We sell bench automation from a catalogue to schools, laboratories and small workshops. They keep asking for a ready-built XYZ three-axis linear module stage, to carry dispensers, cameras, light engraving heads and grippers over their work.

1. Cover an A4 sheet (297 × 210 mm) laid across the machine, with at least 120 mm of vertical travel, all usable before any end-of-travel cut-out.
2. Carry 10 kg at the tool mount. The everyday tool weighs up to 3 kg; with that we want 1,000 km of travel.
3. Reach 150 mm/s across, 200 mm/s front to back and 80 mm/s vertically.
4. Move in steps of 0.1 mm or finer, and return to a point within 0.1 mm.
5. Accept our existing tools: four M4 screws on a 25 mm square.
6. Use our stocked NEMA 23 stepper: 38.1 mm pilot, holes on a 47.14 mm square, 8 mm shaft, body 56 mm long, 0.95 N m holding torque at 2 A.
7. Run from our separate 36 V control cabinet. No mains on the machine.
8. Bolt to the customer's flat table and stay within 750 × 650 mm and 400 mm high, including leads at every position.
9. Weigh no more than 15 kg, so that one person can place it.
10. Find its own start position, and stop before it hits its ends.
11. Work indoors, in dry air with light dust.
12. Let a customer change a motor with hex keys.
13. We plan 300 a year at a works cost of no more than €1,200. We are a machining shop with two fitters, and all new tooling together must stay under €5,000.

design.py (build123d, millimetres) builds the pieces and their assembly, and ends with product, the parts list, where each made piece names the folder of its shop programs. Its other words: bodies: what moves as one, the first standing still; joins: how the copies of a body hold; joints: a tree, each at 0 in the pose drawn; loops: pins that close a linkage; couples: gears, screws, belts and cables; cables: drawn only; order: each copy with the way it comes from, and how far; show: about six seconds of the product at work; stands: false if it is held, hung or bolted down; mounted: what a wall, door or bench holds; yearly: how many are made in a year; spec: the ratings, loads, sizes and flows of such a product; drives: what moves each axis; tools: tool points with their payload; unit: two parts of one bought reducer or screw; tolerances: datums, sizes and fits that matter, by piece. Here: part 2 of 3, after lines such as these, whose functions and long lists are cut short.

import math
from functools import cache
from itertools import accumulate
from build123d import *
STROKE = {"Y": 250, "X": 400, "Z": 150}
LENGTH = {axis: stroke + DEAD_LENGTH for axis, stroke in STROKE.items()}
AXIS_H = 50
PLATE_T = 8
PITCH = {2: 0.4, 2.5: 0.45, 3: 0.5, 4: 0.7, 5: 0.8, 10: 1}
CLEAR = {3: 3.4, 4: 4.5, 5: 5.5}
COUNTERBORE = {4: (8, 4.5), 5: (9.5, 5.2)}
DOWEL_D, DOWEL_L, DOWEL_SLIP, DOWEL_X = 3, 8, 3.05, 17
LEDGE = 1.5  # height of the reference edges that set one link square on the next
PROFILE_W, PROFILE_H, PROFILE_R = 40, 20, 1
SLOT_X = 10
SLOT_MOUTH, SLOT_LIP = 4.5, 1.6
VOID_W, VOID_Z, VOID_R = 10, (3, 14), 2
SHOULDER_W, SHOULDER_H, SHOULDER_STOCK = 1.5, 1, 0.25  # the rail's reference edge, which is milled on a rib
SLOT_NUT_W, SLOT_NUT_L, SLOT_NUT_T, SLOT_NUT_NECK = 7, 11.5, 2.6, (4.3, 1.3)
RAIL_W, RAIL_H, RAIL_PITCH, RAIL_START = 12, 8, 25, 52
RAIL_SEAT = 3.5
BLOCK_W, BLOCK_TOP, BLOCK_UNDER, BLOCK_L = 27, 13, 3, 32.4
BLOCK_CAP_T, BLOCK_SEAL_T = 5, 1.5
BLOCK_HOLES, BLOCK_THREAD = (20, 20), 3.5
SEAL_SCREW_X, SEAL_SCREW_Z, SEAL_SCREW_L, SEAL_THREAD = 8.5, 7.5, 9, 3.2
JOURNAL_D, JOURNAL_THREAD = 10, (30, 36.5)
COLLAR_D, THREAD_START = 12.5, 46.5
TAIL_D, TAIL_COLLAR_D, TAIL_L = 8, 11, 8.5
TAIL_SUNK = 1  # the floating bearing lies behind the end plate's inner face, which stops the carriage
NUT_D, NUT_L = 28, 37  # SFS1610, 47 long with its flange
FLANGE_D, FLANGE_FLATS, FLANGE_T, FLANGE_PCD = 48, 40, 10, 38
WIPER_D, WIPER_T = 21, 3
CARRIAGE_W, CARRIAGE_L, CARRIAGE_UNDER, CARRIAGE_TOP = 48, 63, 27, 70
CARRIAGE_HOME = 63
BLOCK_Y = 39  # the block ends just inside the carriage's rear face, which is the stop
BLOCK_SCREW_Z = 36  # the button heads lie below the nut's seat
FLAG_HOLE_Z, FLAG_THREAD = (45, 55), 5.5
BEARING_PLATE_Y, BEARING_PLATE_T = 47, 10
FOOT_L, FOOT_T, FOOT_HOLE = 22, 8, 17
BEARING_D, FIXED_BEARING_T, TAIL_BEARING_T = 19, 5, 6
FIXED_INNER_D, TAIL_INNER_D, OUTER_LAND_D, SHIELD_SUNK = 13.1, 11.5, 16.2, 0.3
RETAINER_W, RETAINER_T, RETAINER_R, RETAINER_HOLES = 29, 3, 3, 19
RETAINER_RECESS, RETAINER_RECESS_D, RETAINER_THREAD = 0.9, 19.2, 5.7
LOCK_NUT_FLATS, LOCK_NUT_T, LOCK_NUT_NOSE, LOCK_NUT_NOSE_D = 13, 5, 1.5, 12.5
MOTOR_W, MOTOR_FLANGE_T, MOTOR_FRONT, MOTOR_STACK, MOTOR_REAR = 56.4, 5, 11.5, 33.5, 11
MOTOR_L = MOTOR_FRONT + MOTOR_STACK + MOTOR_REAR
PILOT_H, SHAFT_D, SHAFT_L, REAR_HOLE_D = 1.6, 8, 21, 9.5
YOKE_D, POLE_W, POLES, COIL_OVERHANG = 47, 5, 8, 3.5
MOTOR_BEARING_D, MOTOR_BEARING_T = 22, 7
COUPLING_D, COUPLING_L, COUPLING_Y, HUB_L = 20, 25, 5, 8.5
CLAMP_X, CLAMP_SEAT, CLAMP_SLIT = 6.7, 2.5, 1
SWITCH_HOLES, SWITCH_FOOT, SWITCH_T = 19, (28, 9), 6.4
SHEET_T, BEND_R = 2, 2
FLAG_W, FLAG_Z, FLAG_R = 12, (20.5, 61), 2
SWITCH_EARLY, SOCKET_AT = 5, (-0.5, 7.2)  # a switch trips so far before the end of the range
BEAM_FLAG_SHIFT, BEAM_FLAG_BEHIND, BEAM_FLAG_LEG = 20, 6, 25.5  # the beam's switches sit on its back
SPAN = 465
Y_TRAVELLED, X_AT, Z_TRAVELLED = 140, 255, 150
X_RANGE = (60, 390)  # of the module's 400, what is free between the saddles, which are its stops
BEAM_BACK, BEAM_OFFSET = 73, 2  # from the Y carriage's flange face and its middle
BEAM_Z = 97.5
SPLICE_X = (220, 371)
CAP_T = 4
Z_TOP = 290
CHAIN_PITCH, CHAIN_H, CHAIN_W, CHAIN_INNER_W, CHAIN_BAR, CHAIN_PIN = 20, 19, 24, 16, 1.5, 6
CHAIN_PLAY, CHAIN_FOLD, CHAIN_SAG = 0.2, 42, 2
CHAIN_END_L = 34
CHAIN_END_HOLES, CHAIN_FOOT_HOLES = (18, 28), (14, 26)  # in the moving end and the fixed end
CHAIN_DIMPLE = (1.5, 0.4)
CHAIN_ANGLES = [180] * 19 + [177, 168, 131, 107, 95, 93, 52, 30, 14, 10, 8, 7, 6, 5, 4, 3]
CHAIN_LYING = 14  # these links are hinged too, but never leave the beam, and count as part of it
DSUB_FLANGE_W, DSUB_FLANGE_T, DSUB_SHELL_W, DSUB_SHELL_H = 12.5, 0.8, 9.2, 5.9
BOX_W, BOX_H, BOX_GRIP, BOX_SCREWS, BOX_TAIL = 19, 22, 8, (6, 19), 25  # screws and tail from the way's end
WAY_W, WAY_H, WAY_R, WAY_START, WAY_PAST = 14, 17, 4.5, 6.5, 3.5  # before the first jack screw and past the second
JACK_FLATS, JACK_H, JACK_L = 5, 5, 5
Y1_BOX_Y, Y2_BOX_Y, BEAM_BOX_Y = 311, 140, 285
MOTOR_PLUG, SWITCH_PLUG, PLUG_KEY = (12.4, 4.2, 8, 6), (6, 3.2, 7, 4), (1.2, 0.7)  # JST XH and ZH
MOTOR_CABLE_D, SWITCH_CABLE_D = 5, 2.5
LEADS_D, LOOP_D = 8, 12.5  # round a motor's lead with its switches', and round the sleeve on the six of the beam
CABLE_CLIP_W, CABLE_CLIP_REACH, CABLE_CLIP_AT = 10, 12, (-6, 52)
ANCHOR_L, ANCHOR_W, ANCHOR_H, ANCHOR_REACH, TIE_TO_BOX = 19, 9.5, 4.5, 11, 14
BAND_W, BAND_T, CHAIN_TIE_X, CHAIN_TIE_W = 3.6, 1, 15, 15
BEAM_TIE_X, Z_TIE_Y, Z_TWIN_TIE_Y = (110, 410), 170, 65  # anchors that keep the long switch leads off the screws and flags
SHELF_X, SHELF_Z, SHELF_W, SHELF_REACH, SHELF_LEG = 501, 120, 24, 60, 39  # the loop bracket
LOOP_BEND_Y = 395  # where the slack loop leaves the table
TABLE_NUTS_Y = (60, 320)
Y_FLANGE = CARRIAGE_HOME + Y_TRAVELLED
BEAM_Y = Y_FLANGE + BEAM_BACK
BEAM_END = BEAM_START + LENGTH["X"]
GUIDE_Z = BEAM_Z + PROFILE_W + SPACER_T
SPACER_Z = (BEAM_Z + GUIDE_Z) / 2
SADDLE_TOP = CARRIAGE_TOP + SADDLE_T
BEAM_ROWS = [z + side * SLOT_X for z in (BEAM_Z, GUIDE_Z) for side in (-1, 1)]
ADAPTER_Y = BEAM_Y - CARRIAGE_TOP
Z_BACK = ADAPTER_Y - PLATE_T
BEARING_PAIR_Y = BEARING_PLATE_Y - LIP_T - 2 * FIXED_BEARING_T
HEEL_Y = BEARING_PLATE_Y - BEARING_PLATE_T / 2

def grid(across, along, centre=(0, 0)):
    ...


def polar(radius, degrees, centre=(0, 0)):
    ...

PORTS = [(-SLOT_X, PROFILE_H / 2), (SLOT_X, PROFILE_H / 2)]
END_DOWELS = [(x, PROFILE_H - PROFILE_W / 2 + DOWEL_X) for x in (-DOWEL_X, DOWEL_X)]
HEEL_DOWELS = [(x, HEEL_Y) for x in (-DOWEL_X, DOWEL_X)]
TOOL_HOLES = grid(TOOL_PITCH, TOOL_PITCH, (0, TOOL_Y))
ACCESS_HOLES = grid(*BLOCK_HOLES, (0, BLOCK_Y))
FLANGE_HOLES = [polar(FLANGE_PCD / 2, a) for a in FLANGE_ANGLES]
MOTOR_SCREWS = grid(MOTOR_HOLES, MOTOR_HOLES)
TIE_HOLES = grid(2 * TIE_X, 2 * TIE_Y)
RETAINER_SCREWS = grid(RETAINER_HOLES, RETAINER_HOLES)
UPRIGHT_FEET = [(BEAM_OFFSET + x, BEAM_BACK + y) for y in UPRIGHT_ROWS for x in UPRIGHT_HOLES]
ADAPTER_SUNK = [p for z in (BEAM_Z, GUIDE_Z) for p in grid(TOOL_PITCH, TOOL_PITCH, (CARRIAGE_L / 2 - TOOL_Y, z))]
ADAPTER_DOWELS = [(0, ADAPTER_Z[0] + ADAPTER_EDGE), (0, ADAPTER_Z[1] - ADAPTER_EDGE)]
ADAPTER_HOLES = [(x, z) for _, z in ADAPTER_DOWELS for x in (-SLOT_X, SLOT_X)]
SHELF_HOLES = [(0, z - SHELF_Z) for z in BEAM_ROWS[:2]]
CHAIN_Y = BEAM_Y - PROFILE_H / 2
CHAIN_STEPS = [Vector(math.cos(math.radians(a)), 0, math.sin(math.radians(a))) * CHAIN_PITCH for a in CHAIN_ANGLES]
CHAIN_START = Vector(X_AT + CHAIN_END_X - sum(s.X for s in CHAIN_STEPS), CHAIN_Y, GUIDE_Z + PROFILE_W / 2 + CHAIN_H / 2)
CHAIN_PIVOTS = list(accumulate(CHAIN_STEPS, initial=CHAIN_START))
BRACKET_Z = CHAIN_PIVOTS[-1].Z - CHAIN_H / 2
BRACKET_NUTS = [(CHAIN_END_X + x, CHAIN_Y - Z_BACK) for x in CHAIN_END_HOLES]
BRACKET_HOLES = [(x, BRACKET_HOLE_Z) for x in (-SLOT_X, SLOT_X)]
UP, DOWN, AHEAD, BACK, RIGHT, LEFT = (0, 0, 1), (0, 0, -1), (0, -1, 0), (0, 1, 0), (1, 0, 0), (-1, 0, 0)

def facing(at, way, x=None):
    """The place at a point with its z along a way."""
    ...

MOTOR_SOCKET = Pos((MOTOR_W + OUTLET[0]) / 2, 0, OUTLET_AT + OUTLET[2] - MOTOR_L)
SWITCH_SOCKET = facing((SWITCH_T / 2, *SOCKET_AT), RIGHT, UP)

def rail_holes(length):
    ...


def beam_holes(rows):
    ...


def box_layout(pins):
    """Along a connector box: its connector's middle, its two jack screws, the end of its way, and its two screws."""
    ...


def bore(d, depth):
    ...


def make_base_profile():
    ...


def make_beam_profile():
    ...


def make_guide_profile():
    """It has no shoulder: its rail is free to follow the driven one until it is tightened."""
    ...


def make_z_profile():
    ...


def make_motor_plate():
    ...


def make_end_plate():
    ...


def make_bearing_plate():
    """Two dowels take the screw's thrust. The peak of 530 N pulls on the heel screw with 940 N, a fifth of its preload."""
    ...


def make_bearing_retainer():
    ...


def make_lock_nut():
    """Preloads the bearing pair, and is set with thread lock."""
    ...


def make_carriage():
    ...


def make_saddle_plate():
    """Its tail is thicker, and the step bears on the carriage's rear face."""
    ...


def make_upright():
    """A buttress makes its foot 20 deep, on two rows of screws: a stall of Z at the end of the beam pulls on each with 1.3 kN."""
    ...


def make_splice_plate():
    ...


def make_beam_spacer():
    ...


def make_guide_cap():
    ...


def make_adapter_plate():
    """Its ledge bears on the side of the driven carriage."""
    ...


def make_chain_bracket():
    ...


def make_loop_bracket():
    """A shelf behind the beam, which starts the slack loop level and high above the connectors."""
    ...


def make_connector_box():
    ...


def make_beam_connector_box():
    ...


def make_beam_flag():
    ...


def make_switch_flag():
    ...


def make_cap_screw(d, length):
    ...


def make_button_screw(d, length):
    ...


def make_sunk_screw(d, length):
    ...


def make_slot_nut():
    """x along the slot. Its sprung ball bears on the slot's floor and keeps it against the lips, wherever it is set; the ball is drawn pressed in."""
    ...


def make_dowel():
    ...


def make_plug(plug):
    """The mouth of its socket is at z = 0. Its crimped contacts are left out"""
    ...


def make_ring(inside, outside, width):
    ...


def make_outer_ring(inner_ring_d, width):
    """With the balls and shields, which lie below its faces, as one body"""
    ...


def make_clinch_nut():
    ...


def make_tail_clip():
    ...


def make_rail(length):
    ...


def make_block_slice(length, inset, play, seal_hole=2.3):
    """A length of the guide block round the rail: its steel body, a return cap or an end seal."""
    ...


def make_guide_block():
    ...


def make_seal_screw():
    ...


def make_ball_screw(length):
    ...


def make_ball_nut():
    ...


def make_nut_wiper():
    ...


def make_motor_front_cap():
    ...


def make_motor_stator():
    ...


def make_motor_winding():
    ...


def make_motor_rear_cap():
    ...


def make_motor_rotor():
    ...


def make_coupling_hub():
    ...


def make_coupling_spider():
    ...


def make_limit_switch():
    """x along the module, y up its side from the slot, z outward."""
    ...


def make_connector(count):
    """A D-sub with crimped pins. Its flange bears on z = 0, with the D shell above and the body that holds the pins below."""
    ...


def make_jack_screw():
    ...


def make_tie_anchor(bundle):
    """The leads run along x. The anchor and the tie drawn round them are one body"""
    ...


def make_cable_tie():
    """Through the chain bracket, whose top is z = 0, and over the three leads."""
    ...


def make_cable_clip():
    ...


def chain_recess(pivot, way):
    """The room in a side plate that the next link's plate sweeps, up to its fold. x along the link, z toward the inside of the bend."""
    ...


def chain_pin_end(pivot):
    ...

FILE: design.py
def chain_eye_end():
    extrude(chain_recess(0, -1), (CHAIN_W + CHAIN_INNER_W) / 4 + CHAIN_PLAY / 2, both=True, mode=Mode.SUBTRACT)
    with Locations(facing((0, 0, 0), BACK)):
        Hole(CHAIN_PIN / 2)


def make_chain_link():
    """Its inner bar snaps open, so that leads are laid in with their plugs on; it is drawn shut"""
    with BuildPart() as link:
        with BuildSketch(Plane.XZ), Locations((CHAIN_PITCH / 2, 0)):
            SlotCenterToCenter(CHAIN_PITCH, CHAIN_H)
        extrude(amount=CHAIN_W / 2, both=True)
        Box(4 * CHAIN_PITCH, CHAIN_INNER_W, CHAIN_H, mode=Mode.SUBTRACT)
        chain_eye_end()
        chain_pin_end(CHAIN_PITCH)
        with Locations(*[(CHAIN_PITCH / 2, 0, side * (CHAIN_H - CHAIN_BAR) / 2) for side in (-1, 1)]):
            Box(6, CHAIN_INNER_W, CHAIN_BAR)
            Box(11, CHAIN_INNER_W - 2 * CHAIN_PLAY, CHAIN_BAR)
        with Locations(facing((CHAIN_PITCH / 2, 0, -CHAIN_H / 2), DOWN)):
            bore(*CHAIN_DIMPLE)
    return link.part


def make_chain_end(way, screw, holes):
    """way 1: the moving end, with eyes and its floor inside the bend; way -1: the fixed end, with pins and its floor outside."""
    half = CHAIN_H / 2
    with BuildPart() as end:
        with BuildSketch(Plane.XZ):
            Circle(half)
            Polygon(*[(way * x, way * z) for x, z in ((0, -half), (CHAIN_END_L / 2, -half), (CHAIN_END_L, 0), (CHAIN_END_L, half), (0, half))], align=None)
        extrude(amount=CHAIN_W / 2, both=True)
        Box(4 * CHAIN_END_L, CHAIN_INNER_W, CHAIN_H, mode=Mode.SUBTRACT)
        chain_eye_end() if way > 0 else chain_pin_end(0)
        with Locations((way * (CHAIN_END_L + CHAIN_PITCH / 2) / 2, 0, way * (half - SHEET_T / 2))):
            Box(CHAIN_END_L - CHAIN_PITCH / 2, CHAIN_INNER_W, SHEET_T)
        with Locations(*[(way * x, 0) for x in holes]):
            Hole(CLEAR[screw] / 2)
    return end.part


# ---- Where each copy stands ----
class Module:
    """One profile in its place: its carriage's flange face, the side of its switches, and the bodies of its standing, sliding and turning pieces."""

    def __init__(self, name, axis, frame, flange, side, stands, slides):
        self.name, self.length, self.frame, self.flange, self.side = name, LENGTH[axis], frame, flange, side
        self.stands, self.slides, self.turns = stands, slides, name + " screw"

    def way(self, direction):
        return [round(v) for v in (self.frame * Pos(direction)).position - self.frame.position]

    def point(self, *at):
        return tuple((self.frame * Pos(at)).position)


X_FLANGE = BEAM_END - X_AT - CARRIAGE_L / 2
Y1 = Module("Y1", "Y", Location(), Y_FLANGE, 1, "base", "gantry")
Y2 = Module("Y2", "Y", Pos(SPAN, 0, 0), Y_FLANGE, 1, "base", "gantry")
XM = Module("X", "X", facing((BEAM_END, BEAM_Y, BEAM_Z), AHEAD, UP), X_FLANGE, -1, "gantry", "cross slide")
GUIDE = Module("Guide", "X", facing((BEAM_END, BEAM_Y, GUIDE_Z), AHEAD, UP), X_FLANGE, 1, "gantry", "cross slide")
ZM = Module("Z", "Z", facing((X_AT, Z_BACK, Z_TOP), AHEAD, LEFT), CARRIAGE_HOME + Z_TRAVELLED, -1, "cross slide", "tool carriage")
DRIVEN = (Y1, Y2, XM, ZM)
PROFILES = {Y1: "Base", Y2: "Base", XM: "Beam", GUIDE: "Beam", ZM: "Z"}  # the length of profile, rail and screw
HOME = CARRIAGE_HOME + CARRIAGE_L / 2
# Each switch is set along its slot so that the flag's edge trips it 6 mm or more before the hard stop, and keeps it dark up to there.
# From full speed, with 10 kg, rated thrust stops Y in 2.8 mm, X in 1.8 and Z in 1.
TRIP = SWITCH_EARLY - FLAG_W / 2
SWITCH_Y = {Y1: [HOME + TRIP], Y2: [HOME + TRIP, HOME + STROKE["Y"] - TRIP], ZM: [HOME + TRIP, HOME + STROKE["Z"] - TRIP]}
BEAM_SWITCH_X = (X_RANGE[0] + TRIP, X_RANGE[1] + BEAM_FLAG_SHIFT - TRIP)
OUTLET_SIDE = {Y1: RIGHT, Y2: RIGHT, XM: DOWN, ZM: LEFT}
COUPLING_TURN = {Y1: 0, Y2: 15, XM: 0, ZM: 45}

PLACES, BODIES, NUTS, PRESSED, PLUG_STEPS = {}, {}, {module: [] for module in PROFILES}, [], []


def place(piece, body, *spots, on=None):
    """Books copies of a piece to a body, and gives their names."""
    known = PLACES.setdefault(piece, [])
    names = [f"{piece}-{len(known) + k + 1}" for k in range(len(spots))]
    known += [on.frame * spot if on else spot for spot in spots]
    BODIES.setdefault(body, []).extend(names)
    return names


def axis_of(spot):
    return [round(v, 4) for v in spot.z_axis.direction]


def slot_nuts(module, *spots):
    """Sprung nuts behind the slot's lips, under these places on the profile's face. They are set to a gauge as they are slid in."""
    NUTS[module] += place("Slot nut", module.stands, *[facing(spot.position, axis_of(spot), module.way(BACK)) * Pos(0, 0, -SLOT_LIP) for spot in spots])


def slot_screws(piece, module, clamped, *spots, on=None):
    """M4 screws through a piece so thick, each with its nut."""
    slot_nuts(module, *[(on.frame * spot if on else spot) * Pos(0, 0, -clamped) for spot in spots])
    return place(piece, module.stands, *spots, on=on)


def dowels(host, body, *spots, on=None):
    names = place("Dowel", body, *[spot * Pos(0, 0, -DOWEL_L / 2) for spot in spots], on=on)
    PRESSED.extend([name, host] for name in names)
    return names


def plug_in(piece, host, body, socket, plug):
    """A plug in its socket. Gives the point where its lead starts."""
    name, = place(piece, body, socket)
    PRESSED.append([name, host])
    PLUG_STEPS.append(put([name], axis_of(socket), 2 * plug[3]))
    return (socket * Pos(0, 0, plug[2] - plug[3])).position


def on_side(m, x, y, z):
    return m.frame * facing((m.side * x, y, z), (m.side, 0, 0), (0, m.side, 0))


def put(copies, way=None, travel=30):
    return {"put": copies, "from": list(way), "travel": travel} if way else {"put": copies}


def fit_guide(m):
    """The rail on a profile, against its shoulder, and the carriage on its block."""
    up, block_y = m.way(UP), m.flange + BLOCK_Y
    rail = place(PROFILES[m] + " rail", m.stands, Pos(0, 0, PROFILE_H), on=m)
    m.rail_screws = place("Rail screw", m.stands, *[Pos(0, y, PROFILE_H + RAIL_SEAT) for y in rail_holes(m.length)], on=m)
    block = place("Guide block", m.slides, Pos(0, block_y, PROFILE_H), on=m)
    for side in (-1, 1):
        block += place("Block return cap", m.slides, Pos(0, block_y + side * (BLOCK_L + BLOCK_CAP_T) / 2, PROFILE_H), on=m)
        block += place("Block end seal", m.slides, Pos(0, block_y + side * ((BLOCK_L + BLOCK_SEAL_T) / 2 + BLOCK_CAP_T), PROFILE_H), on=m)
        seal_face = block_y + side * (BLOCK_L / 2 + BLOCK_CAP_T + BLOCK_SEAL_T)
        block += place("Block seal screw", m.slides, *[facing((x, seal_face, PROFILE_H + SEAL_SCREW_Z), (0, side, 0)) for x in (-SEAL_SCREW_X, SEAL_SCREW_X)], on=m)
    m.carriage, = place("Carriage", m.slides, Pos(0, m.flange, 0), on=m)
    block_screws = place("Block screw", m.slides, *[Pos(x, m.flange + y, BLOCK_SCREW_Z) for x, y in ACCESS_HOLES], on=m)
    m.steps = [put(rail, up), put(m.rail_screws, up)]
    m.slide_steps = [put(block), put([m.carriage], up), put(block_screws, up, 50)]


def slide_on(m):
    """The carriage, with all that it holds, goes onto the rail from the far end."""
    m.steps += [{"group": m.name + " slide", "steps": m.slide_steps}, put([f"@{m.name} slide"], m.way(BACK), m.length + 20)]


def fit_drive(m):
    """Ball screw, bearings, plates, coupling and motor on a module."""
    up, ahead, back = m.way(UP), m.way(AHEAD), m.way(BACK)

    def on_axis(y, way=AHEAD, x=0, z=0):
        return facing((x, y, AXIS_H + z), way)

    m.screw, = place(PROFILES[m] + " ball screw", m.turns, on_axis(0, BACK), on=m)
    m.nut, = place("Ball nut", m.slides, on_axis(m.flange), on=m)
    wipers = place("Nut wiper", m.slides, on_axis(m.flange - FLANGE_T + WIPER_T), on_axis(m.flange + NUT_L), on=m)
    flange_screws = place("Flange screw", m.slides, *[on_axis(m.flange - FLANGE_T, AHEAD, x, z) for x, z in FLANGE_HOLES], on=m)
    m.slide_steps += [put([m.screw, m.nut, *wipers], ahead, m.length + 20), put(flange_screws, ahead)]

    m.steps += [put(dowels(m.profile, m.stands, *[Pos(x, y, PROFILE_H) for x, y in HEEL_DOWELS], on=m), up),
                *[put(dowels(m.profile, m.stands, *[facing((x, y, z), way) for x, z in END_DOWELS], on=m), m.way(way)) for y, way in ((0, AHEAD), (m.length, BACK))]]

    m.bearing_plate, = place("Bearing plate", m.stands, facing((0, BEARING_PLATE_Y, PROFILE_H), AHEAD), on=m)
    pair = [place("Fixed bearing inner ring", m.turns, on_axis(y), on=m) + place("Fixed bearing outer ring", m.stands, on_axis(y), on=m)
            for y in (BEARING_PAIR_Y + 2 * FIXED_BEARING_T, BEARING_PAIR_Y + FIXED_BEARING_T)]
    retainer_y = BEARING_PAIR_Y + RETAINER_RECESS
    retainer = place("Bearing retainer", m.stands, on_axis(retainer_y), on=m)
    retainer_screws = place("Retainer screw", m.stands, *[on_axis(retainer_y - RETAINER_T, AHEAD, x, z) for x, z in RETAINER_SCREWS], on=m)
    foot_screws = slot_screws("Foot screw", m, FOOT_T, *[Pos(x, BEARING_PLATE_Y - FOOT_HOLE, PROFILE_H + FOOT_T) for x in (-SLOT_X, SLOT_X)], on=m)
    heel_screw = place("Plate screw with thread lock", m.stands, facing((0, HEEL_Y, VOID_Z[1]), DOWN), on=m)
    lock_nut = place("Lock nut", m.turns, on_axis(BEARING_PAIR_Y), on=m)
    support = m.name + " support"
    m.steps += [{"group": support, "steps": [put([m.bearing_plate]), *[put(rings, ahead) for rings in pair], put(retainer, ahead), put(retainer_screws, ahead)]},
                put(["@" + support], up), put(heel_screw, m.way(DOWN), 40), put(foot_screws, up, 50)]
    slide_on(m)

    tail_y = m.length + TAIL_SUNK
    tail = place("Tail bearing inner ring", m.turns, on_axis(tail_y, BACK), on=m) + place("Tail bearing outer ring", m.stands, on_axis(tail_y, BACK), on=m)
    clip = place("Tail clip", m.turns, facing((0, tail_y + TAIL_BEARING_T, AXIS_H), BACK, LEFT), on=m)
    m.end_plate, = place("End plate", m.stands, facing((0, m.length, 0), BACK, LEFT), on=m)
    sunk = PLATE_T - COUNTERBORE[5][1]
    end_screws = place("Plate screw with thread lock", m.stands, *[facing((x, m.length + sunk, z), BACK) for x, z in PORTS], on=m)
    m.steps += [put(lock_nut, ahead), put(tail, back), put(clip, up), put([m.end_plate], back), put(end_screws, back)]

    spider = on_axis(COUPLING_Y + COUPLING_L / 2) * Rot(0, 0, COUPLING_TURN[m])
    hubs = [spider * Pos(0, 0, -COUPLING_L / 2), spider * facing((0, 0, COUPLING_L / 2), DOWN, AHEAD) * Rot(0, 0, 180)]
    m.hubs = place("Coupling hub", m.turns, *hubs, on=m)
    coupling = m.hubs + place("Coupling spider", m.turns, spider, on=m)
    clamp_screws = place("Coupling clamp screw", m.turns, *[hub * facing((CLAMP_X, CLAMP_SEAT, HUB_L / 2), BACK) for hub in hubs], on=m)
    m.motor_plate, = place("Motor plate", m.stands, facing((0, 0, 0), AHEAD), on=m)
    plate_screws = place("Plate screw with thread lock", m.stands, *[facing((x, -sunk, z), AHEAD) for x, z in PORTS], on=m)
    face = facing((0, -PLATE_T, AXIS_H), BACK, OUTLET_SIDE[m])
    m.stator, = place("Motor stator", m.stands, face, on=m)
    m.rotor, = place("Motor rotor", m.turns, face, on=m)
    motor = [m.stator, m.rotor] + [place(piece, m.stands, face, on=m)[0] for piece in ("Motor front cap", "Motor winding", "Motor rear cap")]
    m.motor_lead = plug_in("Motor plug", motor[-1], m.stands, m.frame * face * MOTOR_SOCKET, MOTOR_PLUG)
    motor += place("Motor bearing", m.stands, face * Pos(0, 0, COIL_OVERHANG + 0.5 - MOTOR_FRONT), face * Pos(0, 0, 2 - MOTOR_L), on=m)
    motor += place("Motor tie screw", m.stands, *[face * Pos(x, y, -3.2) for x, y in TIE_HOLES], on=m)
    motor_screws = place("Motor screw", m.stands, *[on_axis(-PLATE_T - MOTOR_FLANGE_T, AHEAD, x, z) for x, z in MOTOR_SCREWS], on=m)
    m.steps += [put(coupling, ahead, 40), put([m.motor_plate], ahead), put(plate_screws, ahead), put(motor, ahead, 40), put(motor_screws, ahead, 70)]
    m.steps += [put([screw], axis_of(m.frame * hub * facing((0, 0, 0), BACK))) for screw, hub in zip(clamp_screws, hubs)]


def fit_switches(m, spots, flag_piece, flag_spot, flag_way):
    """Limit switches in a profile's slot, and their flag on the carriage's side."""
    out, side = axis_of(spots[0]), m.way((m.side, 0, 0))
    switches = place("Limit switch", m.stands, *spots)
    m.switch_leads = [plug_in("Switch plug", switch, m.stands, spot * SWITCH_SOCKET, SWITCH_PLUG) for switch, spot in zip(switches, spots)]
    switch_screws = slot_screws("Switch screw", m, SHEET_T, *[spot * Pos(x * SWITCH_HOLES / 2, 0, SHEET_T) for spot in spots for x in (-1, 1)])
    flag = place(flag_piece, m.slides, flag_spot)
    flag_screws = place("Flag screw", m.slides, *[on_side(m, CARRIAGE_W / 2 + SHEET_T, m.flange + CARRIAGE_L / 2, z) for z in FLAG_HOLE_Z])
    m.steps += [put(switches, out), put(switch_screws, out), put(flag, flag_way, 50), put(flag_screws, side)]


def fit_connector(m, y, way, pins, box_piece, connector_piece, tie):
    """A connector box on a base module's side, and the tie in front of its mouth. The leads come the given way along y.
    Box and connector are part of a harness, which is crimped and tested on the bench and goes on last."""
    mouth = facing((PROFILE_W / 2, y, PROFILE_H / 2), RIGHT, (0, way, 0))
    middle, jack_holes, _, box_holes = box_layout(pins)
    box, = place(box_piece, m.stands, mouth, on=m)
    screws = slot_screws("Box screw", m, BOX_GRIP, *[mouth * Pos(x, 0, BOX_GRIP) for x in box_holes], on=m)
    connector = place(connector_piece, m.stands, mouth * Pos(middle, 0, BOX_H), on=m)
    jacks = place("Jack screw", m.stands, *[mouth * Pos(x, 0, BOX_H + DSUB_FLANGE_T) for x in jack_holes], on=m)
    foot = mouth * Pos(-TIE_TO_BOX - ANCHOR_REACH, 0, 0)
    anchor = place(tie, m.stands, foot, on=m)
    screws += slot_screws("Bracket screw", m, SHEET_T, foot * Pos(0, 0, SHEET_T), on=m)
    harness = f"{m.name} {connector_piece.lower()}"
    PLUG_STEPS.extend([{"group": harness, "steps": [put([box]), put(connector, RIGHT), put(jacks, RIGHT)]}, put(["@" + harness], RIGHT), put(anchor, RIGHT), put(screws, RIGHT)])
    return m.frame * mouth, middle


def fit_tie(m, piece, foot):
    """A tie anchor in a profile's slot. Its tie is closed once the leads are laid."""
    anchor = place(piece, m.stands, foot)
    screw = slot_screws("Bracket screw", m, SHEET_T, foot * Pos(0, 0, SHEET_T))
    m.steps += [put(anchor, axis_of(foot)), put(screw, axis_of(foot))]


def beam_screws(x, rows):
    return [name for hole, z in beam_holes(rows) for name in slot_screws("Beam screw", XM if z < SPACER_Z else GUIDE, PLATE_T, facing((x + hole, BEAM_Y + PLATE_T, z), BACK))]


def spacer_screws(x):
    return place("Spacer screw", "gantry", *[facing((x + hole, BEAM_Y + PLATE_T, z), BACK) for hole, z in beam_holes([SPACER_Z])])


for module in PROFILES:
    module.profile, = place("Guide profile" if module is GUIDE else PROFILES[module] + " profile", module.stands, Location(), on=module)
    fit_guide(module)
slide_on(GUIDE)
for module in DRIVEN:
    fit_drive(module)
for module, at in SWITCH_Y.items():
    fit_switches(module, [on_side(module, PROFILE_W / 2, y, PROFILE_H / 2) for y in at],
                 "Switch flag", on_side(module, CARRIAGE_W / 2, module.flange + CARRIAGE_L / 2, 0), module.way(UP))
fit_switches(XM, [facing((x, BEAM_Y, BEAM_ROWS[1]), BACK) for x in BEAM_SWITCH_X],
             "Beam flag", facing((X_AT, BEAM_Y + BEAM_FLAG_BEHIND, BEAM_Z - CARRIAGE_W / 2 - SHEET_T), LEFT, AHEAD), DOWN)
for module, at in ((Y1, Y1_BOX_Y), (Y2, Y2_BOX_Y)):
    module.box = fit_connector(module, at, 1, 9, "Connector box", "Connector", "Lead tie")
    # The nuts for the table's four M4 screws are set to the table's holes beforehand, and stay there.
    slot_nuts(module, *[module.frame * facing((x, y, 0), DOWN) for y in TABLE_NUTS_Y for x in (-SLOT_X, SLOT_X)])
BEAM_BOX = fit_connector(Y2, BEAM_BOX_Y, -1, 25, "Beam connector box", "Beam connector", "Loop tie")
# The guide's rail hangs on a few loose screws until the adapter ties both carriages. It is then tightened behind the cross slide, run along the beam.
FOLLOWING = [screw for screw, y in zip(GUIDE.rail_screws[1:-1], rail_holes(GUIDE.length)[1:-1]) if abs(y - X_FLANGE - CARRIAGE_L / 2) > CARRIAGE_L]
GUIDE.steps[1] = put([screw for screw in GUIDE.rail_screws if screw not in FOLLOWING], GUIDE.way(UP))
GUIDE.steps += [put(place("Guide cap", "gantry", facing((0, GUIDE.length, 0), BACK, LEFT), on=GUIDE), LEFT),
                put(place("Cap screw", "gantry", *[facing((x, GUIDE.length + CAP_T, z), BACK) for x, z in PORTS], on=GUIDE), LEFT)]

CHAIN_BRACKET = place("Chain bracket", "cross slide", Pos(X_AT, Z_BACK, BRACKET_Z))
CLINCH_NUTS = place("Clinch nut", "cross slide", *[facing((X_AT + x, Z_BACK + y, BRACKET_Z - SHEET_T), DOWN) for x, y in BRACKET_NUTS])
CHAIN_TIE = place("Cable tie", "cross slide", Pos(X_AT + CHAIN_TIE_X, CHAIN_Y, BRACKET_Z))

ADAPTER, = place("Adapter plate", "cross slide", facing((X_AT, ADAPTER_Y, 0), AHEAD))

GANTRY_STEPS = []
UPRIGHT_X = [BEAM_OFFSET, SPAN + BEAM_OFFSET]
for module in (Y1, Y2):
    GANTRY_STEPS += [
        {"group": module.name + " saddle", "steps": [
            put(place("Saddle plate", "gantry", Pos(0, Y_FLANGE, CARRIAGE_TOP), on=module)),
            put(place("Upright", "gantry", facing((BEAM_OFFSET, BEAM_Y + PLATE_T, SADDLE_TOP), AHEAD), on=module), UP),
            put(place("Upright screw", "gantry", *[facing((x, Y_FLANGE + y, CARRIAGE_TOP - LEDGE), DOWN) for x, y in UPRIGHT_FEET], on=module), DOWN)]},
        put([f"@{module.name} saddle"], UP),
        put(place("Saddle front screw", "gantry", *[Pos(x, Y_FLANGE + y, SADDLE_TOP) for x, y in TOOL_HOLES[:2]], on=module)
            + place("Saddle rear screw", "gantry", *[Pos(x, Y_FLANGE + y, SADDLE_TOP) for x, y in TOOL_HOLES[2:]], on=module), UP)]
GANTRY_STEPS += [
    put(["@X"], UP, 120),
    put([name for x in UPRIGHT_X for name in beam_screws(x, BEAM_ROWS[:2])], BACK),
    put(place("Beam spacer", "gantry", *[facing((x, BEAM_Y, SPACER_Z), BACK) for x in (*UPRIGHT_X, *SPLICE_X)]), UP, 60),
    put([name for x in UPRIGHT_X for name in spacer_screws(x)], BACK),
    put(["@Guide"], UP, 60),
    put([name for x in UPRIGHT_X for name in beam_screws(x, BEAM_ROWS[2:])], BACK),
    put(place("Splice plate", "gantry", *[facing((x, BEAM_Y, SPACER_Z), BACK) for x in SPLICE_X]), BACK),
    put([name for x in SPLICE_X for name in beam_screws(x, BEAM_ROWS[1:3]) + spacer_screws(x)], BACK),
    {"group": "adapter", "steps": [put([ADAPTER]), put(dowels(ADAPTER, "cross slide", *[facing((X_AT + x, Z_BACK, z), AHEAD) for x, z in ADAPTER_DOWELS]), AHEAD)]},
    put(["@adapter"], AHEAD),
    put(place("Adapter screw", "cross slide", *[facing((X_AT + x, Z_BACK + COUNTERBORE[4][1], z), AHEAD) for x, z in ADAPTER_SUNK]), AHEAD),
    put(FOLLOWING, AHEAD),
    put(["@Z"], AHEAD),
    put(slot_screws("Z module screw", ZM, PLATE_T, *[facing((X_AT + x, ADAPTER_Y, z), BACK) for x, z in ADAPTER_HOLES]), BACK),
    {"group": "chain bracket", "steps": [put(CHAIN_BRACKET), put(CLINCH_NUTS, DOWN)]},
    put(["@chain bracket"], BACK),
    put(slot_screws("Bracket screw", ZM, SHEET_T, *[facing((X_AT + x, Z_BACK + SHEET_T, BRACKET_Z + z), BACK) for x, z in BRACKET_HOLES]), BACK),
]


def chain_place(pivot, angle):
    """A link at its eye: x along the chain, z toward the inside of the bend."""
    return Pos(pivot) * Rot(0, -angle, 0) * Rot(180, 0, 0)


LINKS = [f"chain link {k + 1}" if k >= CHAIN_LYING else "gantry" for k in range(len(CHAIN_ANGLES))]
CHAIN = place("Chain fixed end", "gantry", chain_place(CHAIN_START, 180)) + place("Chain moving end", "cross slide", chain_place(CHAIN_PIVOTS[-1], 0))
CHAIN += [place("Chain link", body, chain_place(pivot, angle))[0] for body, pivot, angle in zip(LINKS, CHAIN_PIVOTS, CHAIN_ANGLES)]
CHAIN_FLOOR = Vector(0, 0, SHEET_T - CHAIN_H / 2)
CHAIN_FEET = [Pos(CHAIN_START + CHAIN_FLOOR + Vector(x, 0, 0)) for x in CHAIN_FOOT_HOLES]
CLIP_FOOT = Pos(SHELF_X, BEAM_Y, SHELF_Z) * Pos(CABLE_CLIP_AT)
GANTRY_STEPS += [
    *[{"put": [link], "in_place": "opened"} for link in CHAIN[:1] + CHAIN[2:] + CHAIN[1:2]],  # it comes snapped together and is laid on whole
    put(place("Lead tie", "gantry", CHAIN_FEET[1]), UP),
    put(slot_screws("Bracket screw", GUIDE, SHEET_T, CHAIN_FEET[0]) + slot_screws("Anchor screw", GUIDE, 2 * SHEET_T, CHAIN_FEET[1] * Pos(0, 0, SHEET_T))
        + place("Chain screw", "cross slide", *[Pos(CHAIN_PIVOTS[-1] + CHAIN_FLOOR + Vector(x, 0, 0)) for x in CHAIN_END_HOLES]), UP),
    {"put": CHAIN_TIE, "in_place": "tied"},
    put(place("Loop bracket", "gantry", Pos(SHELF_X, BEAM_Y, SHELF_Z)), BACK),
    put(slot_screws("Bracket screw", XM, SHEET_T, *[facing((SHELF_X + x, BEAM_Y + SHEET_T, SHELF_Z + z), BACK) for x, z in SHELF_HOLES]), BACK),
    put(place("Cable clip", "gantry", CLIP_FOOT), UP),
    put(place("Bracket screw", "gantry", CLIP_FOOT * Pos(0, 0, SHEET_T)), UP),
]

BEAM_TIES = [facing((x, BEAM_Y, BEAM_ROWS[2]), BACK) for x in BEAM_TIE_X]
Z_TIE, Z_TWIN_TIE = [on_side(ZM, PROFILE_W / 2, y, PROFILE_H / 2) for y in (Z_TIE_Y, Z_TWIN_TIE_Y)]
for spot in BEAM_TIES:
    fit_tie(GUIDE, "Single lead tie", spot)
fit_tie(ZM, "Single lead tie", Z_TIE)
fit_tie(ZM, "Twin lead tie", Z_TWIN_TIE)

if __name__ == "__main__":
    def copies(piece, shape):
        return [spot * shape for spot in PLACES[piece]]

    assembly = Compound(children=[
        *copies("Base profile", make_base_profile()),  # Base profile
        *copies("Beam profile", make_beam_profile()),  # Beam profile
        *copies("Guide profile", make_guide_profile()),  # Guide profile
        *copies("Z profile", make_z_profile()),  # Z profile
        *copies("Motor plate", make_motor_plate()),  # Motor plate
        *copies("End plate", make_end_plate()),  # End plate
        *copies("Bearing plate", make_bearing_plate()),  # Bearing plate
        *copies("Bearing retainer", make_bearing_retainer()),  # Bearing retainer
        *copies("Lock nut", make_lock_nut()),  # Lock nut
        *copies("Carriage", make_carriage()),  # Carriage
        *copies("Saddle plate", make_saddle_plate()),  # Saddle plate
        *copies("Upright", make_upright()),  # Upright
        *copies("Splice plate", make_splice_plate()),  # Splice plate
        *copies("Beam spacer", make_beam_spacer()),  # Beam spacer
        *copies("Guide cap", make_guide_cap()),  # Guide cap
        *copies("Adapter plate", make_adapter_plate()),  # Adapter plate
        *copies("Chain bracket", make_chain_bracket()),  # Chain bracket
        *copies("Connector box", make_connector_box()),  # Connector box
        *copies("Beam connector box", make_beam_connector_box()),  # Beam connector box
        *copies("Loop bracket", make_loop_bracket()),  # Loop bracket
        *copies("Switch flag", make_switch_flag()),  # Switch flag
        *copies("Beam flag", make_beam_flag()),  # Beam flag
        *copies("Base rail", make_rail(LENGTH["Y"])),  # Base rail
        *copies("Beam rail", make_rail(LENGTH["X"])),  # Beam rail
        *copies("Z rail", make_rail(LENGTH["Z"])),  # Z rail
        *copies("Guide block", make_guide_block()),  # Guide block
        *copies("Block return cap", make_block_slice(BLOCK_CAP_T, 0.3, 0.2)),  # Block return cap
        *copies("Block end seal", make_block_slice(BLOCK_SEAL_T, 0.3, 0.05)),  # Block end seal
        *copies("Block seal screw", make_seal_screw()),  # Block seal screw
        *copies("Base ball screw", make_ball_screw(LENGTH["Y"])),  # Base ball screw
        *copies("Beam ball screw", make_ball_screw(LENGTH["X"])),  # Beam ball screw
        *copies("Z ball screw", make_ball_screw(LENGTH["Z"])),  # Z ball screw
        *copies("Ball nut", make_ball_nut()),  # Ball nut
        *copies("Nut wiper", make_nut_wiper()),  # Nut wiper
        *copies("Fixed bearing inner ring", make_ring(JOURNAL_D, FIXED_INNER_D, FIXED_BEARING_T)),  # Fixed bearing inner ring
        *copies("Fixed bearing outer ring", make_outer_ring(FIXED_INNER_D, FIXED_BEARING_T)),  # Fixed bearing outer ring
        *copies("Tail bearing inner ring", make_ring(TAIL_D, TAIL_INNER_D, TAIL_BEARING_T)),  # Tail bearing inner ring
        *copies("Tail bearing outer ring", make_outer_ring(TAIL_INNER_D, TAIL_BEARING_T)),  # Tail bearing outer ring
        *copies("Tail clip", make_tail_clip()),  # Tail clip
        *copies("Coupling hub", make_coupling_hub()),  # Coupling hub
        *copies("Coupling spider", make_coupling_spider()),  # Coupling spider
        *copies("Coupling clamp screw", make_cap_screw(2.5, 8)),  # Coupling clamp screw
        *copies("Motor front cap", make_motor_front_cap()),  # Motor front cap
        *copies("Motor stator", make_motor_stator()),  # Motor stator
        *copies("Motor winding", make_motor_winding()),  # Motor winding
        *copies("Motor rear cap", make_motor_rear_cap()),  # Motor rear cap
        *copies("Motor rotor", make_motor_rotor()),  # Motor rotor
        *copies("Motor bearing", make_ring(SHAFT_D + 0.04, MOTOR_BEARING_D, MOTOR_BEARING_T)),  # Motor bearing
        *copies("Motor tie screw", make_cap_screw(3, 52)),  # Motor tie screw
        *copies("Chain link", make_chain_link()),  # Chain link
        *copies("Chain fixed end", make_chain_end(-1, 4, CHAIN_FOOT_HOLES)),  # Chain fixed end
        *copies("Chain moving end", make_chain_end(1, 3, CHAIN_END_HOLES)),  # Chain moving end
        *copies("Limit switch", make_limit_switch()),  # Limit switch
        *copies("Connector", make_connector(9)),  # Connector
        *copies("Beam connector", make_connector(25)),  # Beam connector
        *copies("Motor plug", make_plug(MOTOR_PLUG)),  # Motor plug
        *copies("Switch plug", make_plug(SWITCH_PLUG)),  # Switch plug
        *copies("Jack screw", make_jack_screw()),  # Jack screw
        *copies("Lead tie", make_tie_anchor(LEADS_D)),  # Lead tie
        *copies("Loop tie", make_tie_anchor(LOOP_D)),  # Loop tie
        *copies("Single lead tie", make_tie_anchor(SWITCH_CABLE_D)),  # Single lead tie
        *copies("Twin lead tie", make_tie_anchor(2 * SWITCH_CABLE_D)),  # Twin lead tie
        *copies("Cable tie", make_cable_tie()),  # Cable tie
        *copies("Clinch nut", make_clinch_nut()),  # Clinch nut
        *copies("Cable clip", make_cable_clip()),  # Cable clip
        *copies("Slot nut", make_slot_nut()),  # Slot nut
        *copies("Dowel", make_dowel()),  # Dowel
        *copies("Rail screw", make_cap_screw(3, 8)),  # Rail screw
        *copies("Block screw", make_button_screw(3, 6)),  # Block screw
        *copies("Flange screw", make_cap_screw(5, 20)),  # Flange screw
        *copies("Plate screw with thread lock", make_cap_screw(5, 16)),  # Plate screw with thread lock
        *copies("Motor screw", make_cap_screw(5, 12)),  # Motor screw
        *copies("Foot screw", make_cap_screw(4, 12)),  # Foot screw
        *copies("Retainer screw", make_sunk_screw(3, 8)),  # Retainer screw
        *copies("Flag screw", make_button_screw(3, 6)),  # Flag screw
        *copies("Switch screw", make_button_screw(4, 6)),  # Switch screw
        *copies("Bracket screw", make_button_screw(4, 6)),  # Bracket screw
        *copies("Anchor screw", make_button_screw(4, 8)),  # Anchor screw
        *copies("Chain screw", make_button_screw(3, 6)),  # Chain screw

        *copies("Box screw", make_cap_screw(4, 12)),  # Box screw
        *copies("Cap screw", make_sunk_screw(5, 12)),  # Cap screw
        *copies("Saddle front screw", make_cap_screw(4, 12)),  # Saddle front screw
        *copies("Saddle rear screw", make_sunk_screw(4, 12)),  # Saddle rear screw
        *copies("Upright screw", make_sunk_screw(4, 16)),  # Upright screw
        *copies("Beam screw", make_cap_screw(4, 12)),  # Beam screw
        *copies("Spacer screw", make_cap_screw(4, 16)),  # Spacer screw
        *copies("Adapter screw", make_cap_screw(4, 10)),  # Adapter screw
        *copies("Z module screw", make_cap_screw(4, 12)),  # Z module screw
    ])

BLACK, BRIGHT = "black anodised", "aluminium"
MOTOR = "stepper motor NEMA 23, 57 x 56 mm, 1.8 deg, 2.0 A, 0.95 N m"
BLOCK = "linear guide block MGN12H"
BALL_SCREW = "ball screw 1610 C7, 16 mm, lead 10 mm, with flanged nut SFS1610 and machined ends"
COUPLING = "jaw coupling 20 x 25, clamping hubs 8 x 8"
DRAG_CHAIN = "drag chain 15 x 15 R28, pitch 20, with end links"
FIXED_BEARING = "angular contact ball bearing 71800, 10 x 19 x 5"


def made(piece, material="aluminium 6061-T6", finish=BLACK):
    return {piece: {"folder": piece.lower().replace(" ", "_"), "material": material, "finish": finish}}


def bought(name, finish, material, grams, *threads):
    return {"bought": name, "finish": finish, "material": material, "grams": grams, **({"threads": list(threads)} if threads else {})}


def thread(male, d, start, end):
    return {"male": male, "d": d, "pitch": PITCH[d], "from": list(start), "to": list(end)}


def standard(name, finish="blackened steel"):
    return {"bought": name, "finish": finish}


def held(datums, *features):
    return {"general": "ISO 2768-mK", "datums": [list(p) for p in datums], "features": list(features)}


def seat(at, d):
    """A bore on the screw's axis."""
    return {"at": list(at), "d": d, "size": "H7", "position": 0.05, "ra": 1.6}


def pinned(d, *points, position=0.03):
    return [{"at": list(at), "d": d, "size": "H7", "position": position} for at in points]


def placed(at, place):
    return {"at": list(at), "place": place}


def plate_tolerances(*features):
    """A plate on the profile's end is held to its inner face and its two dowel holes."""
    holes = [(x, y, DOWEL_L / 4) for x, y in END_DOWELS]
    return held([(0, PROFILE_H, 0), *holes], *pinned(DOWEL_SLIP, *holes), *features)


def profile_tolerances(length, back_dowels=()):
    """The dowel holes are held to the rail's seat and shoulder."""
    middle = (RAIL_START + length) / 2
    seats = [(x, y, z) for y in (DOWEL_L / 4, length - DOWEL_L / 4) for x, z in END_DOWELS] + [(x, y, PROFILE_H - DOWEL_L / 4) for x, y in HEEL_DOWELS]
    return held([(RAIL_W / 3, middle, PROFILE_H), (RAIL_W / 2, middle, PROFILE_H + SHOULDER_H / 2), (0, 0, VOID_Z[0] / 2)],
                *pinned(DOWEL_D, *seats, position=0.06), *pinned(DOWEL_SLIP, *[(x, y, VOID_Z[0] / 2) for x, y in back_dowels], position=0.06))


def module_group(m):
    return {"group": m.name, "steps": [put([m.profile]), put(NUTS[m], m.way(AHEAD), m.length + 10), *m.steps]}


def folds(angles):
    """How far each link is folded against the one before it."""
    return [before - angle for before, angle in zip([180, *angles], angles)]


def chain_joints():
    """Each hinge folds to the chain's radius and sags a little the other way; the first lies on the beam and can't sag."""
    return [{"name": f"chain {k + 1}", "type": "hinge", "on": LINKS[k - 1], "moves": LINKS[k], "at": list(CHAIN_PIVOTS[k]), "axis": BACK,
             "range": [-fold - CHAIN_SAG * (k > CHAIN_LYING), CHAIN_FOLD - fold], "limp": True} for k, fold in enumerate(folds(CHAIN_ANGLES)) if k >= CHAIN_LYING]


def solve(error, low, high):
    """Where a rising error passes zero."""
    for _ in range(24):
        middle = (low + high) / 2
        low, high = (middle, high) if error(middle) < 0 else (low, middle)
    return middle


def chain_at(x):
    """The chain's hinges with the cross slide moved by x: the bend rolls along, and the upper run tilts to keep its end's height."""
    last = len(CHAIN_ANGLES) - 1

    def angles(links, tilt):
        places = [min(max(k + links, 0), last) for k in range(last + 1)]
        rolled = [CHAIN_ANGLES[int(p)] + (CHAIN_ANGLES[math.ceil(p)] - CHAIN_ANGLES[int(p)]) * (p % 1) for p in places]
        return [a + tilt * max(1 - a / 90, 0) for a in rolled]

    def moved(to, part):
        return CHAIN_PITCH * sum(part(math.radians(a)) - part(math.radians(drawn)) for a, drawn in zip(to, CHAIN_ANGLES))

    def level(links):
        return angles(links, solve(lambda tilt: moved(angles(links, tilt), math.sin), -15, 15))

    pose = level(solve(lambda links: moved(level(links), math.cos) - x, -6, 6))
    return {f"chain {k + 1}": round(now - drawn, 2) for k, (now, drawn) in enumerate(zip(folds(pose), folds(CHAIN_ANGLES))) if k >= CHAIN_LYING and k not in CHAIN_CLOSING}


def traverse(start, end):
    """A straight move at the speed of x, in steps of about one link."""
    count = round(abs(end[0] - start[0]) / CHAIN_PITCH)
    steps = [[round(a + (b - a) * k / count, 2) for a, b in zip(start, end)] for k in range(1, count + 1)]
    return [{"move": {"x": x, "y": y, "z": z, **chain_at(x)}, "seconds": round(abs(end[0] - start[0]) / count / SPEED["x"], 3), "steady": True} for x, y, z in steps]


def lift(start, end):
    return {"move": {"z": end}, "seconds": round(abs(end - start) / SPEED["z"], 2)}


def route(body, *points):
    """Points on one body, each followed by the cable's heading there."""
    return [[body, list(at), list(heading)] for at, heading in zip(points[::2], points[1::2])]


def into_box(box, bundle, across, out):
    """Through the tie and the box's mouth to the connector, where the cores fan out to its pins"""
    mouth, middle = box
    tie, way = ANCHOR_H + bundle / 2, tuple(round(v) for v in mouth.x_axis.direction)
    path = [(-TIE_TO_BOX - ANCHOR_REACH / 2, tie), (-TIE_TO_BOX + BAND_W, tie), (middle - DSUB_SHELL_W, WAY_H / 2 + 1)]
    return [["base", list((mouth * Pos(x, 0, z + out)).position + Vector(0, 0, across)), list(way)] for x, z in path]


def through_tie(body, foot, bundle, across=0):
    """Straight through the tie on an anchor."""
    way = tuple(round(v) for v in foot.x_axis.direction)
    return route(body, *[v for x in (-BAND_W, BAND_W) for v in ((foot * Pos(ANCHOR_REACH + x, across, ANCHOR_H + bundle / 2)).position, way)])


def base_cables(m):
    """Along the floor on the module's right side, the home switch's lead on top of the motor's."""
    start, mouth = m.motor_lead, m.box[0].position
    x, lying = mouth.X + ANCHOR_H + LEADS_D / 2, [y for y in (Y2_BOX_Y, mouth.Y - 45) if Y2_BOX_Y <= y < mouth.Y]
    motor = route("base", start, BACK, (start.X, -21, 26.3), (0, 0.1, -1), (start.X, 4, 2.6), BACK, *[v for y in (60, HOME, *lying) for v in ((x, y, 2.6), BACK)])
    switch = route("base", m.switch_leads[0], BACK, *[v for y in lying for v in ((x, y, 6.5), BACK)])
    return [cable(MOTOR_CABLE_D, motor + into_box(m.box, LEADS_D, -1.3, 0)), cable(SWITCH_CABLE_D, switch + into_box(m.box, LEADS_D, 2.6, 0))]


def far_switch_cable():
    """It turns forward over its switch, and joins the beam's leads at their tie."""
    x, y, z = Y2.switch_leads[1]
    turn = route("base", (x, y, z), BACK, (x + 3, y + 10, z + 8), (0.4, 0, 1), (x + 6, y, z + 16), AHEAD, (x + 6, y - 14, z + 15), (0, -1, -0.2))
    return cable(SWITCH_CABLE_D, turn + into_box(BEAM_BOX, LOOP_D, 4.4, 0))


def slack_loop(beside=0, outward=0):
    """One lead of the bundle: back through the beam's clip, round a half turn of radius 60 that rolls with y, and forward along the table.
    With the gantry at the front, 130 mm of it are free, 100 above the connectors."""
    x, y, high = (CLIP_FOOT * Pos(CABLE_CLIP_REACH, 0, LOOP_D / 2 + 1)).position
    low = LOOP_D / 2 + 0.2
    bend = [(x, *polar((high - low) / 2, angle, (LOOP_BEND_Y, (high + low) / 2))) for angle in (45, -45)]
    path = [("gantry", (x, y - CABLE_CLIP_W, high), BACK), ("gantry", (x, y + CABLE_CLIP_W, high), BACK), ("gantry", bend[0], (0, 1, -1)),
            ("base", bend[1], (0, -1, -1)), ("base", (x, LOOP_BEND_Y, low), AHEAD), ("base", (x - 2, LOOP_BEND_Y - Y_TRAVELLED / 3, low), AHEAD)]
    return [[body, list(Vector(at) + Vector(RIGHT) * beside + Vector(RIGHT).cross(Vector(way).normalized()) * outward), list(way)] for body, at, way in path]


def to_base(beside, outward):
    return slack_loop(beside, outward) + into_box(BEAM_BOX, LOOP_D, -outward, beside)


def through_chain(across, in_tie):
    """From the upright module, through every link and the tie at the fixed end, and round the beam's end."""
    y, tied = CHAIN_Y + across, BRACKET_Z + MOTOR_CABLE_D / 2 + 0.1
    links = [point for body, pivot, step in reversed(list(zip(LINKS, CHAIN_PIVOTS, CHAIN_STEPS)))
             for point in route(body, pivot + step / 2 + Vector(0, across, 0), -step / CHAIN_PITCH)]
    tie = (CHAIN_FEET[1] * Pos(ANCHOR_REACH, 0, ANCHOR_H + LEADS_D / 2) * Pos(0, *in_tie)).position
    return (route("cross slide", (X_AT + 52 + across, y - 30, tied), BACK, (X_AT + 22, y, tied), LEFT, (X_AT + CHAIN_TIE_X - BAND_W / 2, y, tied), LEFT,
                  (X_AT - 4, y, tied + 4), LEFT) + links
            + route("gantry", tie - Vector(BAND_W, 0, 0), RIGHT, tie + Vector(BAND_W, 0, 0), RIGHT, tie + Vector(22 - across, 14, -18), (0, 0.6, -0.8)))


def z_cables():
    motor = route("cross slide", ZM.motor_lead, DOWN, (X_AT + 40, Z_BACK - 30, Z_TOP + 16), (0.3, 1, -0.6))
    upper, lower = ZM.switch_leads
    passing = route("cross slide", *[v for z in (-SWITCH_HOLES, 0) for v in ((upper.X, Z_BACK - 2.5, upper.Z + z), UP)])  # behind the upper switch
    front, rear = [through_tie("cross slide", Z_TWIN_TIE, 2 * SWITCH_CABLE_D, side * SWITCH_CABLE_D / 2) for side in (1, -1)]
    return [cable(MOTOR_CABLE_D, motor + through_chain(-4, (-1.3, 0)) + to_base(-2.6, 0)),
            cable(SWITCH_CABLE_D, route("cross slide", upper, UP) + front + through_chain(1.5, (2.3, 1.3)) + to_base(-2.6, 3.8)),
            cable(SWITCH_CABLE_D, route("cross slide", lower, UP) + through_tie("cross slide", Z_TIE, SWITCH_CABLE_D) + passing + rear
                  + through_chain(4.5, (2.3, -1.3)) + to_base(2.6, 3.8))]


def x_cables():
    """The far switch's lead is tied twice to the guide profile, and steps over each plate between its screws."""
    far, near = XM.switch_leads
    over, z = BEAM_Y + PLATE_T + SWITCH_CABLE_D, (SPACER_Z + BEAM_ROWS[2]) / 2
    first, second = [through_tie("gantry", foot, SWITCH_CABLE_D) for foot in BEAM_TIES]
    splices = route("gantry", (SPLICE_X[0] - 22, over, z + 1.4), RIGHT, (SPLICE_X[1] + 22, over, z + 1.4), RIGHT)
    upright = route("gantry", (UPRIGHT_X[1] - 22, over, z + 1.4), RIGHT, (UPRIGHT_X[1] + 18, over, z + 1.4), RIGHT)
    motor = route("gantry", XM.motor_lead, LEFT, (BEAM_END + 20, BEAM_Y, BEAM_Z + 8), (-0.3, 0.8, 0.5), (BEAM_END + 8, BEAM_Y + 22, SHELF_Z + 3), (-0.5, 0.8, 0.4))
    return [cable(MOTOR_CABLE_D, motor + to_base(2.6, 0)),
            cable(SWITCH_CABLE_D, route("gantry", far, RIGHT) + first + splices + second + upright + to_base(2.6, -3.8)),
            cable(SWITCH_CABLE_D, route("gantry", near, RIGHT, (UPRIGHT_X[1] - 22, over, z - 1.4), RIGHT, (UPRIGHT_X[1] + 18, over, z - 1.4), RIGHT) + to_base(-2.6, -3.8))]


def cable(d, through):
    return {"d": d, "finish": "black rubber", "through": through}


SPEED = {"x": 150, "y": 200, "z": 80}
RANGE = {"x": [x - X_AT for x in X_RANGE], "y": [-Y_TRAVELLED, STROKE["Y"] - Y_TRAVELLED], "z": [Z_TRAVELLED - STROKE["Z"], Z_TRAVELLED]}
FRONT_LEFT, BACK_RIGHT = [(RANGE["x"][k], RANGE["y"][k]) for k in (0, 1)]
CHAIN_CLOSING = (23, 30)
SLIDES = {Y1: ("y", BACK), Y2: ("y", BACK), XM: ("x", RIGHT), ZM: ("z", UP)}

product = {
    "name": "XYZ ball-screw gantry robot",
    "yearly": 300,
    "pieces": {
        **made("Base profile", "aluminium 6063-T6", BRIGHT), **made("Beam profile", "aluminium 6063-T6", BRIGHT),
        **made("Guide profile", "aluminium 6063-T6", BRIGHT), **made("Z profile", "aluminium 6063-T6", BRIGHT),
        **made("Motor plate"), **made("End plate"), **made("Bearing plate"), **made("Bearing retainer"), **made("Carriage"),
        **made("Saddle plate"), **made("Upright"), **made("Splice plate"), **made("Beam spacer"), **made("Adapter plate"),
        **made("Guide cap", finish=BRIGHT),
        "Lock nut": {"folder": "lock_nut", "material": "free-cutting steel 11SMnPb30", "finish": "blackened steel", "threads": [thread(False, 10, (0, 0, 0), (0, 0, LOCK_NUT_T))]},
        **made("Chain bracket", "mild steel S235", "zinc steel"), **made("Switch flag", "aluminium 5052-H32"), **made("Beam flag", "aluminium 5052-H32"),
        **made("Connector box", finish=BRIGHT), **made("Beam connector box", finish=BRIGHT), **made("Loop bracket", "mild steel S235", "zinc steel"),
        **{f"{name} rail": bought(f"linear guide rail MGN12, {LENGTH[axis] - RAIL_START} long", "steel", "bearing steel 100Cr6", round(0.65 * (LENGTH[axis] - RAIL_START)))
           for name, axis in (("Base", "Y"), ("Beam", "X"), ("Z", "Z"))},
        "Guide block": bought(BLOCK, "steel", "bearing steel 100Cr6", 49, *[thread(False, 3, (x, y, BLOCK_TOP), (x, y, BLOCK_TOP - BLOCK_THREAD)) for x, y in grid(*BLOCK_HOLES)],
                              *[thread(False, 2, (x, y, SEAL_SCREW_Z), (x, y - math.copysign(SEAL_THREAD, y), SEAL_SCREW_Z)) for x, y in grid(2 * SEAL_SCREW_X, BLOCK_L)]),
        "Block return cap": bought(BLOCK, "#2f7d3a plastic", "acetal (POM)", 1.5),
        "Block end seal": bought(BLOCK, "#d8204c plastic", "rubber NBR", 0.5),
        "Block seal screw": bought(BLOCK, "stainless steel", "stainless steel 304", 0.3, thread(True, 2, (0, 0, 0), (0, 0, -SEAL_SCREW_L))),
        **{f"{name} ball screw": bought(BALL_SCREW, "chrome", "steel C45", round(1.3 * (LENGTH[axis] - THREAD_START) + 18), thread(True, 10, (0, 0, JOURNAL_THREAD[0]), (0, 0, JOURNAL_THREAD[1])))
           for name, axis in (("Base", "Y"), ("Beam", "X"), ("Z", "Z"))},
        "Ball nut": bought(BALL_SCREW, "steel", "case-hardening steel 16MnCr5", 215),  # its balls and returns are left out
        "Nut wiper": bought(BALL_SCREW, "white plastic", "acetal (POM)", 0.6),
        "Fixed bearing inner ring": bought(FIXED_BEARING, "steel", "bearing steel 100Cr6", 2),
        "Fixed bearing outer ring": bought(FIXED_BEARING, "steel", "bearing steel 100Cr6", 3),
        "Tail bearing inner ring": standard("BEARING 698", "steel"),
        "Tail bearing outer ring": standard("BEARING 698", "steel"),
        "Tail clip": standard("DIN6799 7", "steel"),
        "Coupling hub": bought(COUPLING, BRIGHT, "aluminium 6061-T6", 7, thread(False, 2.5, (CLAMP_X, -CLAMP_SLIT / 2, HUB_L / 2), (CLAMP_X, -7, HUB_L / 2))),
        "Coupling spider": bought(COUPLING, "#e0204a plastic", "TPU", 1.3),
        "Coupling clamp screw": standard("ISO4762 M2.5x8"),
        "Motor front cap": bought(MOTOR, BRIGHT, "aluminium A380", 62),
        "Motor stator": bought(MOTOR, "black paint", "electrical steel M400-50A", 315),
        "Motor winding": bought(MOTOR, "copper", "copper", 70),
        "Motor rear cap": bought(MOTOR, BRIGHT, "aluminium A380", 55),
        "Motor rotor": bought(MOTOR, "steel", "electrical steel M400-50A", 170),
        "Motor bearing": bought(MOTOR, "steel", "bearing steel 100Cr6", 12),
        "Motor tie screw": bought(MOTOR, "zinc steel", "bolt steel 23MnB4", 3),
        "Chain link": bought(DRAG_CHAIN, "black plastic", "PA6-GF30", 4.5),
        "Chain fixed end": bought(DRAG_CHAIN, "black plastic", "PA6-GF30", 6),
        "Chain moving end": bought(DRAG_CHAIN, "black plastic", "PA6-GF30", 6),
        "Limit switch": bought("slotted photo sensor 24 V NPN with bracket, home and limit switch", "black plastic", "PBT-GF30", 4),
        "Connector": bought("D-sub connector DE-9 with crimp pins, 5 A", "nickel", "steel DC01", 6),
        "Beam connector": bought("D-sub connector DB-25 with crimp pins, 5 A", "nickel", "steel DC01", 11),
        "Motor plug": bought("keyed plug JST XH, 4 poles, 3 A", "white plastic", "PA6", 0.5),
        "Switch plug": bought("keyed plug JST ZH, 3 poles, 1 A", "white plastic", "PA6", 0.15),
        "Jack screw": bought("D-sub jack screw M3 x 5", "nickel", "brass C360", 0.9, thread(True, 3, (0, 0, 0), (0, 0, -JACK_L))),
        "Lead tie": bought("screw-down cable tie anchor M4, with tie", "black plastic", "PA6", 0.7),
        "Loop tie": bought("screw-down cable tie anchor M4, with long tie", "black plastic", "PA6", 0.8),
        "Single lead tie": bought("screw-down cable tie anchor M4, with tie, round one sensor lead", "black plastic", "PA6", 0.7),
        "Twin lead tie": bought("screw-down cable tie anchor M4, with tie, round two sensor leads", "black plastic", "PA6", 0.7),
        "Cable tie": bought("cable tie 3.6 mm", "black plastic", "PA6", 0.3),
        "Cable clip": bought("nylon P-clip 12.5 mm", "black plastic", "PA6", 0.7),
        "Clinch nut": standard("CLINCH M3", "zinc steel"),
        "Slot nut": bought("T-slot nut M4 with spring ball", "zinc steel", "steel C45", 1.9, thread(False, 4, (0, 0, SLOT_NUT_NECK[1]), (0, 0, -SLOT_NUT_T))),
        "Dowel": standard("ISO2338 3x8", "steel"),
        "Rail screw": standard("ISO4762 M3x8"), "Block screw": standard("ISO7380 M3x6"), "Anchor screw": standard("ISO7380 M4x8"),
        "Flange screw": standard("ISO4762 M5x20"), "Plate screw with thread lock": standard("ISO4762 M5x16"), "Motor screw": standard("ISO4762 M5x12"),
        "Foot screw": standard("ISO4762 M4x12", "zinc steel"), "Retainer screw": standard("ISO10642 M3x8"),
        "Flag screw": standard("ISO7380 M3x6"), "Switch screw": standard("ISO7380 M4x6"), "Bracket screw": standard("ISO7380 M4x6"),
        "Chain screw": standard("ISO7380 M3x6"), "Box screw": standard("ISO4762 M4x12", "zinc steel"), "Cap screw": standard("ISO10642 M5x12", "zinc steel"),
        "Saddle front screw": standard("ISO4762 M4x12"), "Saddle rear screw": standard("ISO10642 M4x12"), "Upright screw": standard("ISO10642 M4x16"),
        "Beam screw": standard("ISO4762 M4x12"), "Spacer screw": standard("ISO4762 M4x16"),
        "Adapter screw": standard("ISO4762 M4x10"), "Z module screw": standard("ISO4762 M4x12"),
    },
    "bodies": BODIES,
    "joins": [[hub, shaft, "clamp"] for m in DRIVEN for hub, shaft in zip(m.hubs, (m.screw, m.rotor))]
    + [[*pair, "press"] for pair in PRESSED] + [[nut, *CHAIN_BRACKET, "press"] for nut in CLINCH_NUTS] + [[*CHAIN_TIE, *CHAIN_BRACKET, "tie"]],
